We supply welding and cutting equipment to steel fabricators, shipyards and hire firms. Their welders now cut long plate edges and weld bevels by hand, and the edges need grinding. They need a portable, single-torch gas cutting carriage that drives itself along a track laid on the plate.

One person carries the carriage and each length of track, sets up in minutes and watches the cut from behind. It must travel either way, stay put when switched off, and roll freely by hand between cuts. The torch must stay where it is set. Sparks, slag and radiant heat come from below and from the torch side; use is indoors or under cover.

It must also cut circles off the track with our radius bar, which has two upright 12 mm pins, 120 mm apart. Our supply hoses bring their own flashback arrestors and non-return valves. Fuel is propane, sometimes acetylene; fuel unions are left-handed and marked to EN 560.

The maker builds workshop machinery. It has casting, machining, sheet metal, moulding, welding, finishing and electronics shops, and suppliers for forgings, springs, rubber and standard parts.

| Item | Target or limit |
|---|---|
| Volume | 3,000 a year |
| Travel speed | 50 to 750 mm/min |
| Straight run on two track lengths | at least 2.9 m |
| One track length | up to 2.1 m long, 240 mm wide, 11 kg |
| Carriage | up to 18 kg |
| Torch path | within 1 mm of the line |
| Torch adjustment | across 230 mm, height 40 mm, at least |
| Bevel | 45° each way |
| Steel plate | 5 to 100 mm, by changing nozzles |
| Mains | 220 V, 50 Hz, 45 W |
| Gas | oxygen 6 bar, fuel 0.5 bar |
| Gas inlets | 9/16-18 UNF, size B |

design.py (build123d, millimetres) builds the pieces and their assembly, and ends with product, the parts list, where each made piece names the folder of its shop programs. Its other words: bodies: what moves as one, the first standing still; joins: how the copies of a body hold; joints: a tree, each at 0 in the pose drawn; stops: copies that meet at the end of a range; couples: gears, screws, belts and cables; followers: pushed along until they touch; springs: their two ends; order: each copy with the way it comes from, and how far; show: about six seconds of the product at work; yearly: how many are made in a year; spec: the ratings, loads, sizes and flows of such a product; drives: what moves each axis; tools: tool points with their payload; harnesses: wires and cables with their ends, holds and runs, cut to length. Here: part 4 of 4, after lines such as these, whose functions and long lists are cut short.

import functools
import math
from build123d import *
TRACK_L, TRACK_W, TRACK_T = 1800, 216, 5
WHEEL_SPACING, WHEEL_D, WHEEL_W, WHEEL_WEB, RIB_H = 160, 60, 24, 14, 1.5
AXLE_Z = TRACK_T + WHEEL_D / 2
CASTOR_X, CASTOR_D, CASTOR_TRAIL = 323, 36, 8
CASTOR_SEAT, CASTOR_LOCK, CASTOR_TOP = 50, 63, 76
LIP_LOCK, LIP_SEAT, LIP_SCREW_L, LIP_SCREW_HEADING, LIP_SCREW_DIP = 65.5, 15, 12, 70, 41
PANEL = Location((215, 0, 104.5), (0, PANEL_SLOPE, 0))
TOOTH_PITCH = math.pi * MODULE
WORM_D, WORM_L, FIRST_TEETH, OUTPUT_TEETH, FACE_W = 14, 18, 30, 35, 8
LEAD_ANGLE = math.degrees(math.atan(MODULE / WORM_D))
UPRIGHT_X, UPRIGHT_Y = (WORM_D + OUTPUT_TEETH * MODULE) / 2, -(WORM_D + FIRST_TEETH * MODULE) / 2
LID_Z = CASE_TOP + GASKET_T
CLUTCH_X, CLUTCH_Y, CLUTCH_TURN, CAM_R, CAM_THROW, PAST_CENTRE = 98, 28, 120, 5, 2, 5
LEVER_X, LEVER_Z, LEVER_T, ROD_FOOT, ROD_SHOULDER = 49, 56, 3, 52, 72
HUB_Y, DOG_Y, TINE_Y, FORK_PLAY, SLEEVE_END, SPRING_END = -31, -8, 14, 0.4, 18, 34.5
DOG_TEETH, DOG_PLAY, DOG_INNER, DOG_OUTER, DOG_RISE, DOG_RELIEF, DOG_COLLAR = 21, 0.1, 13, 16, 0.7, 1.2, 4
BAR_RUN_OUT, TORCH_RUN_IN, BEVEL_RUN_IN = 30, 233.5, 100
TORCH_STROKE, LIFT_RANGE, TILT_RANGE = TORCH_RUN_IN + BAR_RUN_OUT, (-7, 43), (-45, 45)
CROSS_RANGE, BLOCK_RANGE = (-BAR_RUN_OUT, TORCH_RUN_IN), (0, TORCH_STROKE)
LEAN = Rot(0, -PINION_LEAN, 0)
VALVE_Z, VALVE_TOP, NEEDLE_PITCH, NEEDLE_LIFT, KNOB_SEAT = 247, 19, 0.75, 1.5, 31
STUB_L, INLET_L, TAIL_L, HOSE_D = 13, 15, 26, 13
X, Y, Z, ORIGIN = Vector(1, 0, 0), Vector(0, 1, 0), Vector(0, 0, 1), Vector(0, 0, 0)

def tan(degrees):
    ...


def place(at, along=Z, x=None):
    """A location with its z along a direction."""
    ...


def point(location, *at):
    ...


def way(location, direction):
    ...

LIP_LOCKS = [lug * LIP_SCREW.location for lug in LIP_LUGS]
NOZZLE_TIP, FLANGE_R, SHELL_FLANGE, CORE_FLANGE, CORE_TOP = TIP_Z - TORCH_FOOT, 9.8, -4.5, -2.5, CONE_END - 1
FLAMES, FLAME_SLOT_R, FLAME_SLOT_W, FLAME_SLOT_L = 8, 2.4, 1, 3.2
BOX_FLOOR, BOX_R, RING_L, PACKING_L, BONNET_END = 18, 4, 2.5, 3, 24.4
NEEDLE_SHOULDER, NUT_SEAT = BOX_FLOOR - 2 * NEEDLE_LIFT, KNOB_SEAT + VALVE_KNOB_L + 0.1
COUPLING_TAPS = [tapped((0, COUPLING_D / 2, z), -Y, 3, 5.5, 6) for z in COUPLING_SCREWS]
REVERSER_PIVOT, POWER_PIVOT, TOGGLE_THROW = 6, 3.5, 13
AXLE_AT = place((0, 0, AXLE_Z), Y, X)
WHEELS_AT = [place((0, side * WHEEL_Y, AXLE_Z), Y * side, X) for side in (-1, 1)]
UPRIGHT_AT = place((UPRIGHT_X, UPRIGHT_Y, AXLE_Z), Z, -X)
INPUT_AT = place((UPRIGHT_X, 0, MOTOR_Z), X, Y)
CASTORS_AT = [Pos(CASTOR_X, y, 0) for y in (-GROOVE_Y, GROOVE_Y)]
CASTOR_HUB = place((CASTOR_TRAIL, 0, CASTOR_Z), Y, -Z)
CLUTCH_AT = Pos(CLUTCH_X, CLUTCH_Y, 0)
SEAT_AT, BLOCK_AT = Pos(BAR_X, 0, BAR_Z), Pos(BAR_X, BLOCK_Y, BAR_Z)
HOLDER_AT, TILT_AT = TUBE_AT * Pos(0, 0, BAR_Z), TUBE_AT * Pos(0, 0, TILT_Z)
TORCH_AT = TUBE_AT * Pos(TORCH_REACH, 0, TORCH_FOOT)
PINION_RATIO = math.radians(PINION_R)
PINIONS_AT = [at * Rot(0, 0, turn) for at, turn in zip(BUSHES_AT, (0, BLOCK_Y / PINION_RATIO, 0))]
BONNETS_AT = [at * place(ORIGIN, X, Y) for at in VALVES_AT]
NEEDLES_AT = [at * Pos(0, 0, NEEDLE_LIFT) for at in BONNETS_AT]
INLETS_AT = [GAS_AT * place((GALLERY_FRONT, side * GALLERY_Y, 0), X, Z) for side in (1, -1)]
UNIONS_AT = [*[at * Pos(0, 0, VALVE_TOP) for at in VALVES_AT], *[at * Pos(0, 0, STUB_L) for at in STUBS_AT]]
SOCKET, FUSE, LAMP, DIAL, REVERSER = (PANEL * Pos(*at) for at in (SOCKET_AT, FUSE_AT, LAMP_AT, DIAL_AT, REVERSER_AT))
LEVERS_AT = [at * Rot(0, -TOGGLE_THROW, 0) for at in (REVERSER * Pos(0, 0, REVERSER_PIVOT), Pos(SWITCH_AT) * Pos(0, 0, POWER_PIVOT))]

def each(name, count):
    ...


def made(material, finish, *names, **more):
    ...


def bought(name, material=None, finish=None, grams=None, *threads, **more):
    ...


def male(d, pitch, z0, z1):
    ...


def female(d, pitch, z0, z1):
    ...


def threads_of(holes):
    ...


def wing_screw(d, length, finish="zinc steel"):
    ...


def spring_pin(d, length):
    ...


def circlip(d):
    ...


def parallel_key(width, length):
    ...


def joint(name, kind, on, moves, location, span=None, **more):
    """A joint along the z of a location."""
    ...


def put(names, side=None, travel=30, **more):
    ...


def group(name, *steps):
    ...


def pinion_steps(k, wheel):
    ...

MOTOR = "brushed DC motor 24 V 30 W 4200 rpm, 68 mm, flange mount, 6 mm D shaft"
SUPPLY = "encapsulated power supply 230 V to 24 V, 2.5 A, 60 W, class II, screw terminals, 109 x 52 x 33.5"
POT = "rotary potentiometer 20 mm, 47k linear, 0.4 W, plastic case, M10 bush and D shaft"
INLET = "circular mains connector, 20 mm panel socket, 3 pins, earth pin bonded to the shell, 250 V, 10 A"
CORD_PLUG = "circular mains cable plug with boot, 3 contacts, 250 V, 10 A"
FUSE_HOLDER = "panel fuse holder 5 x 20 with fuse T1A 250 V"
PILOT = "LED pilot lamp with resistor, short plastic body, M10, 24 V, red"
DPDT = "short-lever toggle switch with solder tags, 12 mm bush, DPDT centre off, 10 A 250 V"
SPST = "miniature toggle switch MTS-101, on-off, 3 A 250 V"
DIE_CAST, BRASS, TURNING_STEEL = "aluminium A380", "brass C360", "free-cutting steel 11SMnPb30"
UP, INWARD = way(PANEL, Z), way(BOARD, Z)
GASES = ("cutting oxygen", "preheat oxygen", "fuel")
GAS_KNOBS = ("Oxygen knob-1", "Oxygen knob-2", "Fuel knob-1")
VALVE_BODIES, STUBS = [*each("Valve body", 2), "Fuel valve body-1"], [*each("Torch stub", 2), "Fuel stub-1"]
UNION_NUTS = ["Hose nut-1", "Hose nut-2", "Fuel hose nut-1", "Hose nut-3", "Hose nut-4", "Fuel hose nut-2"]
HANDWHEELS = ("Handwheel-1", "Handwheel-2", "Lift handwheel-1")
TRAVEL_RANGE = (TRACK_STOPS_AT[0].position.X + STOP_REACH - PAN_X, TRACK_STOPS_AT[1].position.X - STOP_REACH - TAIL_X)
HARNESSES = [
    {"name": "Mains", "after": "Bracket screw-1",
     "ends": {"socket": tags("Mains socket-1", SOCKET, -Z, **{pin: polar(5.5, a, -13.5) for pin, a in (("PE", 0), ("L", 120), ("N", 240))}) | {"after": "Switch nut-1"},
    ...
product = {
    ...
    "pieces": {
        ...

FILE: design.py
        **made(BRASS, "chrome", "Fuel cap", threads=[male(12, 1, -7, 0)]),
        **made(BRASS, "brass", "Valve bonnet", threads=[female(6, NEEDLE_PITCH, 4, BOX_FLOOR), male(12, 1, 14.5, 23.1)]),
        **made(BRASS, "brass", "Gland nut", threads=[female(12, 1, 17, BONNET_END)]),
        **made("stainless steel 303", "stainless steel", "Valve needle", threads=[male(6, NEEDLE_PITCH, 8, NEEDLE_SHOULDER), male(4, 0.7, NUT_SEAT + 1, NUT_SEAT + 4.3)]),
        **made("PTFE", "white plastic", "Valve packing"),
        **made("copper", "copper", "Nozzle shell"),
        **made("FR4", "green", "Speed board"),
        "Pan screw": bought("ISO7045 M4x12"), "Shield bolt": bought("ISO4017 M6x20"), "Panel screw": bought("ISO7045 M4x10"),
        "Board screw": bought("ISO7045 M3x6"), "Pillar screw": bought("ISO7045 M3x8"), "Earth screw": bought("ISO7045 M4x10"),
        **{name: bought("spring lock washer M4, DIN 127 B, 4.1 x 7.6 x 0.9", "zinc steel", "zinc steel", 0.2) for name in ("Earth lock washer", "Bracket lock washer")},
        "Clip screw": bought("ISO7045 M4x10"), "Lid screw": bought("ISO4762 M4x10"), "Motor screw": bought("ISO4762 M4x10"),
        "Drive screw": bought("ISO10642 M6x30"), "Column screw": bought("ISO4762 M6x16"), "Seat clamp screw": bought("ISO4762 M8x25"),
        "Drag screw": bought("ISO4762 M6x16"), "Block drag screw": bought("ISO7045 M5x12"), "Clamp washer": bought("ISO7089 M6"), "Holder bolt": bought("ISO4762 M8x45"),
        "Holder nut": bought("ISO7040 M8"), "Holder washer": bought("ISO7089 M8"), "Lift washer": bought("ISO7089 M5"), "Drag plug": bought("ISO4026 M10x8"),
        "Carrier screw": bought("ISO4762 M4x12"), "Coupling screw": bought("ISO4026 M3x5"), "Bracket screw": bought("ISO7045 M4x8"), "Supply screw": bought("ISO7045 M3x8"),
        "Board pillar": bought("STANDOFF M3x8"), "Baffle pillar": bought("STANDOFF M3x5"),
        "Rack screw": bought("ISO7045 M3x6"), "Lift stop screw": bought("ISO7045 M3x5"),
        "Distributor screw": bought("ISO4026 M5x6"), "Knob nut": bought("DIN1587 M4"), "Wheel nut": bought("ISO7040 M8"),
        "Wheel washer": bought("ISO7089 M8"), "Lid dowel": bought("ISO2338 4x10"),
        "Tilt stop": bought("hardened dowel pin 3 m6 x 12, steel, ISO 8734", "hardened steel", "bright steel", 0.7),
        "Key screw": bought("dog point set screw ISO 4028 M5 x 10, 45H, with a nylon locking patch", "steel", "blackened steel", 1, male(5, 0.8, -7.3, 0)),
        "Fork shim": bought("shim ring 7 x 13 x 1, steel, DIN 988", "steel", "bright steel", 0.7),  # chosen at fitting to leave 0.1 of play
        "Wheel clip": bought("DIN6799 10"), "Spring clip": bought("DIN6799 12"), "Castor clip": bought("DIN6799 5"),
        "Input bearing inner": bought("BEARING 6801"), "Input bearing outer": bought("BEARING 6801"),
        "Rear bearing inner": bought("BEARING 6900"), "Rear bearing outer": bought("BEARING 6900"),
        "Bearing circlip": bought("bore circlip DIN 472 22 x 1", "spring steel", "blackened steel", flexible=True),
        "Coupling": bought("Oldham coupling 16 x 18, bores 6 and 6, set-screw hubs, 0.7 N m", "aluminium and acetal", "aluminium", 7, *threads_of(COUPLING_TAPS)),
        "Power supply": bought(SUPPLY, "pbt", "black plastic", 280),
        "Shaft bearing inner": bought("BEARING 698"), "Shaft bearing outer": bought("BEARING 698"),
        "Small axle bush": bought("flanged sintered bush 12 x 18 x 12, flange 24 x 3", "sintered bronze SINT-A50, oil-soaked", "bronze", 16),
        "Large axle bush": bought("flanged sintered bush 14 x 20 x 14, flange 26 x 3", "sintered bronze SINT-A50, oil-soaked", "bronze", 19),
        "Worm circlip": circlip(12), "Small axle circlip": circlip(12), "Large axle circlip": circlip(14),
        "Shaft key": parallel_key(2, 10), "Clutch key": parallel_key(5, 16), "Wheel key": parallel_key(3, 10),
        "Knob pin": spring_pin(2.5, 20), "Handwheel pin": spring_pin(3, 14),
        "Knuckle pin": spring_pin(3, 30), "Tilt cross pin": spring_pin(4, 24),
        "Slide wing screw": wing_screw(6, 16), "Castor wing screw": wing_screw(6, 12), "Lip wing screw": wing_screw(5, LIP_SCREW_L, "blackened steel"),
        "Block wing screw": wing_screw(5, 20), "Lift wing screw": wing_screw(5, 25),
        "Tilt wing screw": wing_screw(6, 20, "blackened steel"), "Torch wing screw": wing_screw(6, 20, "blackened steel"),
        "Fork pivot": bought("shoulder screw DIN 923 M5 x 4", "steel", "zinc steel", 4, male(5, 0.8, -7, 0)),
        "Castor pin": bought("grooved clevis pin 6 x 25", "steel", "zinc steel", 7),
        "Shield spacer": bought("spacer sleeve 6.4 x 12 x 7", "steel", "zinc steel", 4.5),
        "Block spacer": bought("spacer sleeve 5.3 x 10 x 8", "steel", "zinc steel", 3.5),
        "Ferrule": bought("hose crimp ferrule for 13 mm hose", "brass", "brass", 5),
        "Sealing ring": bought("sealing ring DIN 7603 A 12 x 16 x 1.5, copper", "copper", "copper", 1),
        "Fuel sealing ring": bought("sealing ring DIN 7603 A 12 x 16 x 1.5, aluminium", "aluminium", "aluminium", 0.3),  # ISO 9539 bars copper where acetylene may stand
        "Cable clip": bought("nylon P-clip 4 mm, 10 wide, M4, black", "pa6", "black plastic", 0.6, flexible=True),
        "Motor stator": bought(MOTOR, "steel", "dark grey paint", 1350),
        "Motor rotor": bought(MOTOR, "steel", "bright steel", 650),
        "Potentiometer": bought(POT, "pa6", "black plastic", 6, male(10, 0.75, 0, 6.5)),
        "Potentiometer shaft": bought(POT, "pa6", "black plastic", 1),
        "Potentiometer nut": bought(POT, "brass", "nickel", 1.5, female(10, 0.75, 0, 2)),
        "Speed knob": bought("skirted pointer knob 27 x 18 for a 6 mm D shaft", "ABS", "black plastic", 5),
        "Mains socket": bought(INLET, "zinc alloy and phenolic", "nickel", 20, male(20, 1, 0, 13)),
        "Socket nut": bought(INLET, "brass", "nickel", 2.4, female(20, 1, 0, 2)),
        "Mains plug": bought(CORD_PLUG, "zinc alloy and phenolic", "chrome", 41, female(20, 1, 5, 13)),
        "Plug boot": bought(CORD_PLUG, "rubber", "black rubber", 5),
        "Fuse holder": bought(FUSE_HOLDER, "phenolic", "black plastic", 8, male(12, 1, -9, 2)),
        "Fuse holder nut": bought(FUSE_HOLDER, "pa6", "black plastic", 0.5, female(12, 1, 0, 3)),
        "Pilot lamp": bought(PILOT, "pc", "red plastic", 5, male(10, 0.75, -10, 2)),
        "Lamp nut": bought(PILOT, "brass", "nickel", 2.3, female(10, 0.75, 0, 3)),
        "Reversing switch": bought(DPDT, "phenolic", "black plastic", 30, male(12, 1, 0, 8)),
        "Reversing lever": bought(DPDT, "phenolic", "black plastic", 2),
        "Switch nut": bought(DPDT, "brass", "black paint", 3, female(12, 1, 0, 4)),
        "Power switch": bought(SPST, "phenolic and brass", "nickel", 5, male(6, 0.75, -3, 5)),
        "Power lever": bought(SPST, "brass", "chrome", 0.9),
        "Power switch nut": bought(SPST, "brass", "nickel", 0.4, female(6, 0.75, 0, 1.6)),
    },
    "bodies": {
        "track": [*each("Track", 2), *each("Track stop", 2)],  # the sections lie loose on the plate, and their dovetail lifts apart
        # With its screw slackened, the seat also turns and slides on the column
        "carriage": [
            "Body-1", "Pan-1", *each("Pan screw", 4), "Heat shield-1", *each("Shield spacer", 2), *each("Shield bolt", 2), "Panel-1", *each("Panel screw", 4),
            "Mains socket-1", "Socket nut-1", "Mains plug-1", "Plug boot-1", "Fuse holder-1", "Fuse holder nut-1", "Pilot lamp-1", "Lamp nut-1",
            "Potentiometer-1", "Potentiometer nut-1", "Reversing switch-1", "Switch nut-1", "Power switch-1", "Power switch nut-1", "Speed board-1",
            "Vent baffle-1", *each("Baffle pillar", 4), "Power supply-1", *each("Supply screw", 4), "Supply bracket-1", *each("Bracket lock washer", 2), *each("Bracket screw", 2),
            *each("Board pillar", 4), *each("Board screw", 4), *each("Pillar screw", 4), "Earth screw-1", "Earth lock washer-1", "Cable clip-1", "Clip screw-1",
            "Gear case-1", "Gasket-1", "Gear lid-1", *each("Lid dowel", 2), *each("Lid screw", 4), *each("Drive screw", 4), "Motor stator-1", *each("Motor screw", 4),
            "Rear bearing outer-1", "Bearing circlip-1", "Bush carrier-1", *each("Carrier screw", 3),
            "Input bearing outer-1", *each("Shaft bearing outer", 2), "Small axle bush-1", "Large axle bush-1", "Fork pivot-1", "Fork shim-1",
            *each("Castor wing screw", 2), *each("Lip wing screw", 2), "Column-1", *each("Column screw", 3),
            "Crossbar seat-1", "Seat clamp screw-1", "Slide wing screw-1", "Drag screw-1", *each("Clamp washer", 2), "Slide key-1", "Key screw-1", "Pinion bush-1",
            "Distributor-1", "Distributor screw-1", "Oxygen inlet-1", "Fuel inlet-1", *each("Inlet tail", 2), "Oxygen nut-1", "Fuel nut-1",
            "Sealing ring-1", "Fuel sealing ring-1", "Oxygen cap-1", "Fuel cap-1", *VALVE_BODIES, *each("Valve bonnet", 3), *each("Valve packing", 3),
            *each("Packing ring", 6), *each("Gland nut", 3), *each("Hose tail", 3), *UNION_NUTS[:3], *each("Ferrule", 3)],
        "rotor": ["Motor rotor-1", "Input worm-1", "Coupling-1", *each("Coupling screw", 2), "Input bearing inner-1", "Rear bearing inner-1", "Worm circlip-1"],
        "upright shaft": ["Worm shaft-1", "Shaft key-1", "First worm wheel-1", *each("Shaft bearing inner", 2)],
        "output wheel": ["Output worm wheel-1"],
        "axle": ["Axle-1", "Small axle circlip-1", "Large axle circlip-1", "Wheel clip-1", "Spring clip-1", "Clutch key-1", "Clutch spring-1",
                 *each("Drive wheel", 2), *each("Wheel key", 2), *each("Wheel washer", 2), *each("Wheel nut", 2)],
        "dog sleeve": ["Clutch sleeve-1"],
        "fork": ["Clutch fork-1"],
        "clutch knob": ["Clutch rod-1", "Clutch knob-1", "Knob pin-1"],
        "reversing lever": ["Reversing lever-1"],
        "power lever": ["Power lever-1"],
        "speed knob": ["Potentiometer shaft-1", "Speed knob-1"],
        **{f"castor {n}": [f"Castor stem-{n}", f"Castor fork-{n}", f"Castor pin-{n}", f"Castor clip-{n}"] for n in (1, 2)},
        **{f"castor wheel {n}": [f"Castor wheel-{n}"] for n in (1, 2)},
        "crossbar": ["Crossbar-1"],
        # The lift holder is set square at assembly; its bolt, drawn to 18 N m, then holds about 18 N m.
        "block": ["Slide block-1", "Block wing screw-1", "Block spacer-1", "Block drag screw-1", "Slide key-2", "Key screw-2", "Pinion bush-2",
                  "Lift holder-1", "Holder bolt-1", "Holder washer-1", "Holder nut-1", "Lift washer-1", "Lift wing screw-1", "Pinion bush-3",
                  "Drag pad-1", "Drag spring-1", "Drag plug-1"],
        "lift tube": ["Lift tube-1", "Lift rack-1", *each("Rack screw", 2), "Lift stop screw-1", "Grip stem-1", "Grip-1", "Knuckle-1", "Knuckle pin-1",
                      "Tilt wing screw-1", "Clamp washer-3"],
        # With its wing screw slackened, the torch also slides in its ring
        "torch": ["Torch holder-1", "Tilt pin-1", "Tilt cross pin-1", "Tilt stop-1", "Torch wing screw-1", "Clamp washer-4", "Torch body-1", *STUBS,
                  "Nozzle core-1", "Nozzle shell-1", "Nozzle nut-1", *each("Hose tail", 6)[3:], *UNION_NUTS[3:], *each("Ferrule", 6)[3:]],
        **{f"handwheel {k + 1}": [f"Pinion-{k + 1}", wheel, f"Handwheel pin-{k + 1}"] for k, wheel in enumerate(HANDWHEELS)},
        **{f"{gas} needle": [f"Valve needle-{k + 1}", GAS_KNOBS[k], f"Knob nut-{k + 1}"] for k, gas in enumerate(GASES)},
    },
    "joins": [
        ["Small axle bush-1", "Gear case-1", "press"], ["Large axle bush-1", "Bush carrier-1", "press"],
        *[[pillar, "Vent baffle-1", "press"] for pillar in (*each("Board pillar", 4), *each("Baffle pillar", 4))],
        # The outer rings are pushed into H7 bores, each against a shoulder or a circlip.
        *[[ring, "Gear case-1", "press"] for ring in ("Input bearing outer-1", "Rear bearing outer-1", "Shaft bearing outer-1")],
        ["Shaft bearing outer-2", "Gear lid-1", "press"], ["Input bearing inner-1", "Input worm-1", "press"], ["Rear bearing inner-1", "Input worm-1", "press"],
        *[[ring, "Worm shaft-1", "press"] for ring in each("Shaft bearing inner", 2)],
        *[[dowel, "Gear case-1", "press"] for dowel in each("Lid dowel", 2)],
        ["Tilt stop-1", "Torch holder-1", "press"], ["Speed knob-1", "Potentiometer shaft-1", "press"],
        ["Knob pin-1", "Clutch rod-1", "press"], ["Knuckle pin-1", "Knuckle-1", "press"], ["Tilt cross pin-1", "Tilt pin-1", "press"],
        *[[f"Handwheel pin-{n}", f"Pinion-{n}", "press"] for n in (1, 2, 3)],
        *[[f"Castor stem-{n}", f"Castor fork-{n}", "stake"] for n in (1, 2)],
        ["Crossbar seat-1", "Column-1", "clamp"], ["Torch holder-1", "Torch body-1", "clamp"],
        # The gas parts are silver-brazed with a hand torch, not soft-soldered
        *[[part, "Distributor-1", "solder"] for part in ("Oxygen inlet-1", "Fuel inlet-1", *VALVE_BODIES)],
        *[[bonnet, body, "solder"] for bonnet, body in zip(each("Valve bonnet", 3), VALVE_BODIES)],
        *[[stub, "Torch body-1", "solder"] for stub in STUBS],
        # A ferrule is crimped on the hose, which lies between it and the tail
        *[[f"Ferrule-{n}", f"Hose tail-{n}", "crimp"] for n in range(1, 7)],
    ],
    "joints": [
        joint("travel", "slide", "track", "carriage", place((0, 0, TRACK_T), X), TRAVEL_RANGE, lifts_off=True),
        joint("axle", "hinge", "carriage", "axle", AXLE_AT),
        joint("output wheel", "hinge", "carriage", "output wheel", AXLE_AT * Pos(0, 0, UPRIGHT_Y)),
        joint("upright shaft", "hinge", "carriage", "upright shaft", UPRIGHT_AT),
        joint("rotor", "hinge", "carriage", "rotor", INPUT_AT),
        joint("clutch", "hinge", "carriage", "clutch knob", CLUTCH_AT * Pos(0, 0, LID_Z), (0, CLUTCH_TURN)),
        joint("fork", "hinge", "carriage", "fork", Pos(LEVER_X, CLUTCH_Y, LEVER_Z), (-3.5, 0)),
        joint("dogs", "slide", "axle", "dog sleeve", AXLE_AT, (0, 3.5)),
        *[joint(name, "hinge", "carriage", f"{name} lever", at * place(ORIGIN, Y), (0, 2 * TOGGLE_THROW)) for name, at in zip(("reversing", "power"), LEVERS_AT)],
        joint("speed", "hinge", "carriage", "speed knob", DIAL, (-150, 150)),
        # The grooves hold the castors straight; they swivel when the carriage is lifted off the track, to cut circles.
        *[joint(f"castor swivel {k + 1}", "hinge", "carriage", f"castor {k + 1}", at * Pos(0, 0, CASTOR_LOCK),
                holds_by=[f"Castor wing screw-{k + 1}", f"Castor stem-{k + 1}"]) for k, at in enumerate(CASTORS_AT)],
        *[joint(f"castor roll {k + 1}", "hinge", f"castor {k + 1}", f"castor wheel {k + 1}", at * CASTOR_HUB) for k, at in enumerate(CASTORS_AT)],
        # Either slide gives the torch's whole stroke, from the keyway's ends to the heat shield.
        joint("cross slide", "slide", "carriage", "crossbar", SEAT_AT * place(ORIGIN, Y), CROSS_RANGE, holds_by=["Crossbar seat-1", "Crossbar-1"]),
        joint("block slide", "slide", "crossbar", "block", BLOCK_AT * place(ORIGIN, Y), BLOCK_RANGE, holds_by=["Slide block-1", "Crossbar-1"],
              after={"cross slide": -BAR_RUN_OUT}),
        joint("lift", "slide", "block", "lift tube", HOLDER_AT, LIFT_RANGE, holds_by=["Drag pad-1", "Lift tube-1"]),
        # A full bevel takes up hose, so the torch is run in for it.
        joint("tilt", "hinge", "lift tube", "torch", TILT_AT * place(ORIGIN, X), TILT_RANGE, holds_by=["Knuckle-1", "Tilt pin-1"], after={"block slide": BEVEL_RUN_IN}),
        joint("cross handwheel", "hinge", "carriage", "handwheel 1", PINIONS_AT[0]),
        joint("block handwheel", "hinge", "block", "handwheel 2", PINIONS_AT[1]),
        joint("lift handwheel", "hinge", "block", "handwheel 3", PINIONS_AT[2]),
        *[joint(f"{gas} valve", "screw", "carriage", f"{gas} needle", at, (-720, 720), pitch=NEEDLE_PITCH) for gas, at in zip(GASES, NEEDLES_AT)],
    ],
    "stops": [
        *[{"joint": "travel", "at": end, "between": [f"Track stop-{k + 1}", "Pan-1"]} for k, end in enumerate(TRAVEL_RANGE)],
        *[{"joint": name, "at": end, "between": pair} for n, name, span in ((1, "cross slide", CROSS_RANGE), (2, "block slide", BLOCK_RANGE))
          for end, pair in zip(span, ([f"Slide key-{n}", "Crossbar-1"], ["Torch holder-1", "Heat shield-1"]))],
        *[{"joint": "lift", "at": end, "between": [part, "Lift holder-1"]} for end, part in zip(LIFT_RANGE, ("Lift stop screw-1", "Knuckle-1"))],
        *[{"joint": "tilt", "at": end, "between": ["Tilt stop-1", "Knuckle-1"]} for end in TILT_RANGE],
        *[{"joint": "clutch", "at": end, "between": ["Clutch knob-1", "Body-1"]} for end in (0, CLUTCH_TURN)],
        *[{"joint": f"{gas} valve", "at": end, "between": [f"Valve needle-{k + 1}", part]}
          for k, gas in enumerate(GASES) for end, part in ((-720, VALVE_BODIES[k]), (720, f"Packing ring-{k + 1}"))],
    ],
    "couples": [
        {"follows": "axle", "drive": "travel", "ratio": math.degrees(2 / WHEEL_D), "between": ["Drive wheel-1", "Track-1"], "friction": True},
        # The dogs couple these two only while the clutch is in
        {"follows": "output wheel", "drive": "axle", "ratio": 1, "between": ["Output worm wheel-1", "Clutch sleeve-1"]},
        {"follows": "upright shaft", "drive": "output wheel", "ratio": OUTPUT_TEETH, "between": ["Worm shaft-1", "Output worm wheel-1"]},
        {"follows": "rotor", "drive": "upright shaft", "ratio": FIRST_TEETH, "between": ["Input worm-1", "First worm wheel-1"]},
        {"follows": "cross handwheel", "drive": "cross slide", "ratio": -1 / PINION_RATIO, "between": ["Pinion-1", "Crossbar-1"]},
        {"follows": "block handwheel", "drive": "block slide", "ratio": 1 / PINION_RATIO, "between": ["Pinion-2", "Crossbar-1"]},
        {"follows": "lift handwheel", "drive": "lift", "ratio": -1 / PINION_RATIO, "between": ["Pinion-3", "Lift rack-1"]},
    ],
    "followers": [{"joint": "fork", "between": ["Clutch fork-1", "Clutch rod-1"], "toward": 1},
                  {"joint": "dogs", "between": ["Clutch sleeve-1", "Clutch fork-1"], "toward": -1}],
    "springs": [{"copy": "Clutch spring-1", "from": ["axle", [0, SPRING_END, AXLE_Z]], "to": ["dog sleeve", [0, SLEEVE_END, AXLE_Z]]}],
    # 0.068 N m through 1050:1 at 25 % gives 595 N at the treads; the wheels slip at about 30 N, which spares the gears
    "drives": [{"joint": "travel", "by": ["Motor stator-1", "Motor rotor-1"], "rated": 590, "peak": 830, "speed": 12.5, "brake": False}],
    "tools": [{"on": "Nozzle shell-1", "at": point(TORCH_AT, 0, 0, NOZZLE_TIP), "payload_kg": 0}],
    "harnesses": HARNESSES,
    "order": [
        put("Track-1"), put("Track-2", Z, 10), put(each("Track stop", 2), Z, 10),
        group("upright", put("Worm shaft-1"), put("Shaft key-1", -X, 6), put("First worm wheel-1", Z, 22),
              put(["Shaft bearing inner-1", "Shaft bearing outer-1"], -Z, 10), put(["Shaft bearing inner-2", "Shaft bearing outer-2"], Z, 10)),
        group("input", put("Input worm-1"), put(["Input bearing inner-1", "Input bearing outer-1"], X, 45), put("Worm circlip-1", X, 40),
              put(["Rear bearing inner-1", "Rear bearing outer-1"], X, 22)),
        group("clutch axle", put("Axle-1"), put("Output worm wheel-1", -Y, 100), put("Wheel clip-1", Z, 20), put("Clutch key-1", X, 8),
              put("Clutch sleeve-1", Y, 116), put("Clutch spring-1", Y, 90), put("Spring clip-1", Z, 22)),
        group("carrier", put("Bush carrier-1"), put("Large axle bush-1", Y, 15)),
        group("drive", put("Gear case-1"), put(each("Lid dowel", 2), Z, 10), put("Small axle bush-1", -Y, 15), put("@upright", Z, 66),
              put("@clutch axle", Y, 170, lead=OUTPUT_TEETH * TOOTH_PITCH / tan(LEAD_ANGLE), at=AXLE_AT.position), put("@carrier", Y, 65), put(each("Carrier screw", 3), Y, 15),
              put("Small axle circlip-1", -Y, 55), put("Large axle circlip-1", Y, 55),
              put("@input", X, 110, lead=TOOTH_PITCH, at=INPUT_AT.position),
              put("Bearing circlip-1", X, 45), put("Coupling-1", X, 40), put(["Motor stator-1", "Motor rotor-1"], X), put(each("Motor screw", 4), X, 15),
              put(each("Coupling screw", 2), Z, 25),
              put("Clutch fork-1", Z, 60), put("Fork shim-1", Z, 25), put("Fork pivot-1", Z, 35), put("Clutch rod-1", Z, 40),
              put("Gasket-1", Z), put("Gear lid-1", Z, 45), put(each("Lid screw", 4), Z, 15),
              put(each("Wheel key", 2), X, 6),
              *[put(f"{part}-{k + 1}", way(at, Z), 28) for k, at in enumerate(WHEELS_AT) for part in ("Drive wheel", "Wheel washer", "Wheel nut")]),
        group("panel", put("Panel-1"), put("Mains socket-1", -UP, 20), put("Socket nut-1", UP, 15), put(["Fuse holder-1", "Pilot lamp-1"], UP, 35),
              put(["Fuse holder nut-1", "Lamp nut-1"], -UP), put(["Potentiometer-1", "Potentiometer shaft-1"], -UP, 22), put("Potentiometer nut-1", UP, 20),
              put("Speed knob-1", UP, 20), put(["Reversing switch-1", "Reversing lever-1"], path=[-UP * 9, way(PANEL, X) * 2, -UP * 20]), put("Switch nut-1", path=[UP * 8, way(PANEL, -X) * 2, UP * 20])),
        group("supply", put("Supply bracket-1"), put("Power supply-1", -Y, 10), put(each("Supply screw", 4), -Y, 40)),
        group("board", put("Vent baffle-1"), put(each("Baffle pillar", 4), INWARD, 10), put(each("Board pillar", 4), -INWARD, 10),
              put("Speed board-1", INWARD, 10), put(each("Board screw", 4), INWARD, 10)),
        *[group(f"castor {n}", put(f"Castor fork-{n}"), put(f"Castor stem-{n}", Z, 10), put(f"Castor wheel-{n}", -Z, 35),
                put(f"Castor pin-{n}", -Y), put(f"Castor clip-{n}", Z, 12)) for n in (1, 2)],
        group("lift tube", put("Lift tube-1"), put("Lift rack-1", X, 10), put(each("Rack screw", 2), -X), put("Knuckle-1", -Z, 15), put("Knuckle pin-1", -Y, 35)),
        group("torch", put("Torch body-1"), put(STUBS, Z, 10), put("Nozzle core-1", -Z), put("Nozzle shell-1", -Z, 40), put("Nozzle nut-1", -Z, 45)),
        group("holder", put("Torch holder-1"), put("Tilt stop-1", -X, 8)),
        group("lift", put("Lift holder-1"), put("@lift tube", -Z, 110), put("Lift stop screw-1", X, 8), *pinion_steps(2, "Lift handwheel-1"),
              *[put(part, Y) for part in ("Drag pad-1", "Drag spring-1", "Drag plug-1", "Lift washer-1", "Lift wing screw-1")],
              put("Grip stem-1", Z, 12), put("Grip-1", Z, 32), put("@holder", X, 8), put("Tilt pin-1", -X, 60), put("Tilt cross pin-1", -Y),
              put("@torch", Z, 75), put(each("Clamp washer", 4)[2:], -Y, 15), put(["Tilt wing screw-1", "Torch wing screw-1"], -Y, 25)),
        *[group(f"valve {k + 1}", put(VALVE_BODIES[k]), put(f"Valve bonnet-{k + 1}", way(at, Z), 8)) for k, at in enumerate(BONNETS_AT)],
        group("distributor", put("Distributor-1"), put(["Oxygen inlet-1", "Fuel inlet-1"], X, 10), *[put(f"@valve {n}", Z, 60) for n in (1, 2, 3)],
              *[put(part, way(at, Z), 35) for k, at in enumerate(BONNETS_AT)
                for part in (f"Valve needle-{k + 1}", f"Packing ring-{k + 1}", f"Valve packing-{k + 1}", f"Packing ring-{k + 4}", f"Gland nut-{k + 1}", GAS_KNOBS[k], f"Knob nut-{k + 1}")],
              put(["Sealing ring-1", "Fuel sealing ring-1"], -X, 12), put("Fuel cap-1", -X, 20), put("Oxygen cap-1", -X, 12), put(each("Inlet tail", 2), X, 6), put(["Oxygen nut-1", "Fuel nut-1"], X, 42)),
        *[group(f"hose end {n}", put(f"Hose tail-{n}"), put(UNION_NUTS[n - 1], Z, 36), put(f"Ferrule-{n}", Z, 22)) for n in range(1, 7)],
        group("power switch", put(["Power switch-1", "Power lever-1"])),
        group("carriage", put("Body-1"), put("Column-1", Z, 10), put(each("Column screw", 3), -Z, 70), put("@power switch", path=[-Z * 8.5, X * 1.2, -Z * 78]),
              put("Power switch nut-1", path=[Z * 6, -X * 1.2, Z * 12]),
              put("@board", -Z, 50), put(each("Pillar screw", 4), -INWARD, 12), put("@panel", UP, 40), put(each("Panel screw", 4), UP, 15),
              put(["Cable clip-1", "Earth lock washer-1"], -Z, 50), put(["Clip screw-1", "Earth screw-1"], -Z, 60),
              put("@supply", -Z, 70), put(each("Bracket lock washer", 2), -Z, 70), put(each("Bracket screw", 2), -Z, 80),
              put("@drive", -Z, 80), put(each("Drive screw", 4), Z, 35), put("Clutch knob-1", Z, 12), put("Knob pin-1", Y, 25),
              put("Pan-1", -Z, 35), put(each("Pan screw", 4), -Z, 15), put("@castor 1", -Z), put("@castor 2", -Z), put(each("Castor wing screw", 2), X, 12),
              *[put(f"Lip wing screw-{k + 1}", way(at, Z), 14) for k, at in enumerate(LIP_LOCKS)],
              put(each("Shield spacer", 2), -Y, 10), put("Heat shield-1", -Y, 10), put(each("Shield bolt", 2), -Y, 25)),
        put("@carriage", Z, 20),
        group("cross slides", put("Crossbar seat-1"), put("Crossbar-1", -Y, 260), put("Slide key-1", path=[-Y * 85, way(LEAN, -Z) * 10]), *pinion_steps(0, "Handwheel-1"),
              put("Slide block-1", -Y, 70), put("Slide key-2", path=[Y * 75, way(LEAN, -Z) * 10]), *pinion_steps(1, "Handwheel-2"),
              put(each("Key screw", 2), way(LEAN, -Z), 40),
              put([*each("Clamp washer", 2), "Block spacer-1"], way(LEAN, Z), 14),
              put(["Drag screw-1", "Slide wing screw-1", "Block drag screw-1", "Block wing screw-1"], way(LEAN, Z), 28)),
        put("@cross slides", Z, 70), put("Seat clamp screw-1", -Y),
        put("@lift", -Y, 40), put("Holder bolt-1", -Y, 50), put("Holder washer-1", Y, 16), put("Holder nut-1", Y, 16),
        put("@distributor", Z, 20), put("Distributor screw-1", Y, 10), *[put(f"@hose end {n}", Z, 12) for n in range(1, 7)],
        put(["Mains plug-1", "Plug boot-1"], UP, 20),
    ],
    "show": [
        {"move": {"lift": 35, "cutting oxygen valve": -720}, "seconds": 0.7},
        {"move": {"cross slide": 80}, "seconds": 1},
        {"move": {"block slide": BEVEL_RUN_IN, "tilt": -30}, "seconds": 0.8},
        {"move": {"lift": -4, "cutting oxygen valve": 0}, "seconds": 0.7},
        {"move": {"travel": -500, **{f"castor roll {n}": math.degrees(-1000 / CASTOR_D) for n in (1, 2)}}, "seconds": 3, "steady": True},
    ],
    "spec": {"grams": 35400, "volts": 220, "watts": 45,
             # Non-return valves and flashback arrestors belong to the supply hoses, ahead of the inlets.
             "flows": [flow for k, (medium, bar, inlet) in enumerate((("oxygen", 6, 0), ("oxygen", 6, 0), ("propane", 0.5, 1))) for flow in (
                 {"of": medium, "bar": bar, "in": point(INLETS_AT[inlet], 0, 0, INLET_L + 29), "out": point(UNIONS_AT[k], 0, 0, TAIL_L - 2),
                  "open": {f"{GASES[k]} valve": 720}, "shut": {f"{GASES[k]} valve": -720}, "bore": 1},
                 {"of": medium, "bar": bar, "in": point(UNIONS_AT[k + 3], 0, 0, TAIL_L - 2), "out": point(TORCH_AT, FLAME_SLOT_R if k else 0, 0, NOZZLE_TIP + 1.5)})],
             "work": [{"drive": "clutch", "by": "finger", "out": "dogs", "travel": 2 * DOG_RISE + 0.3}]},
}
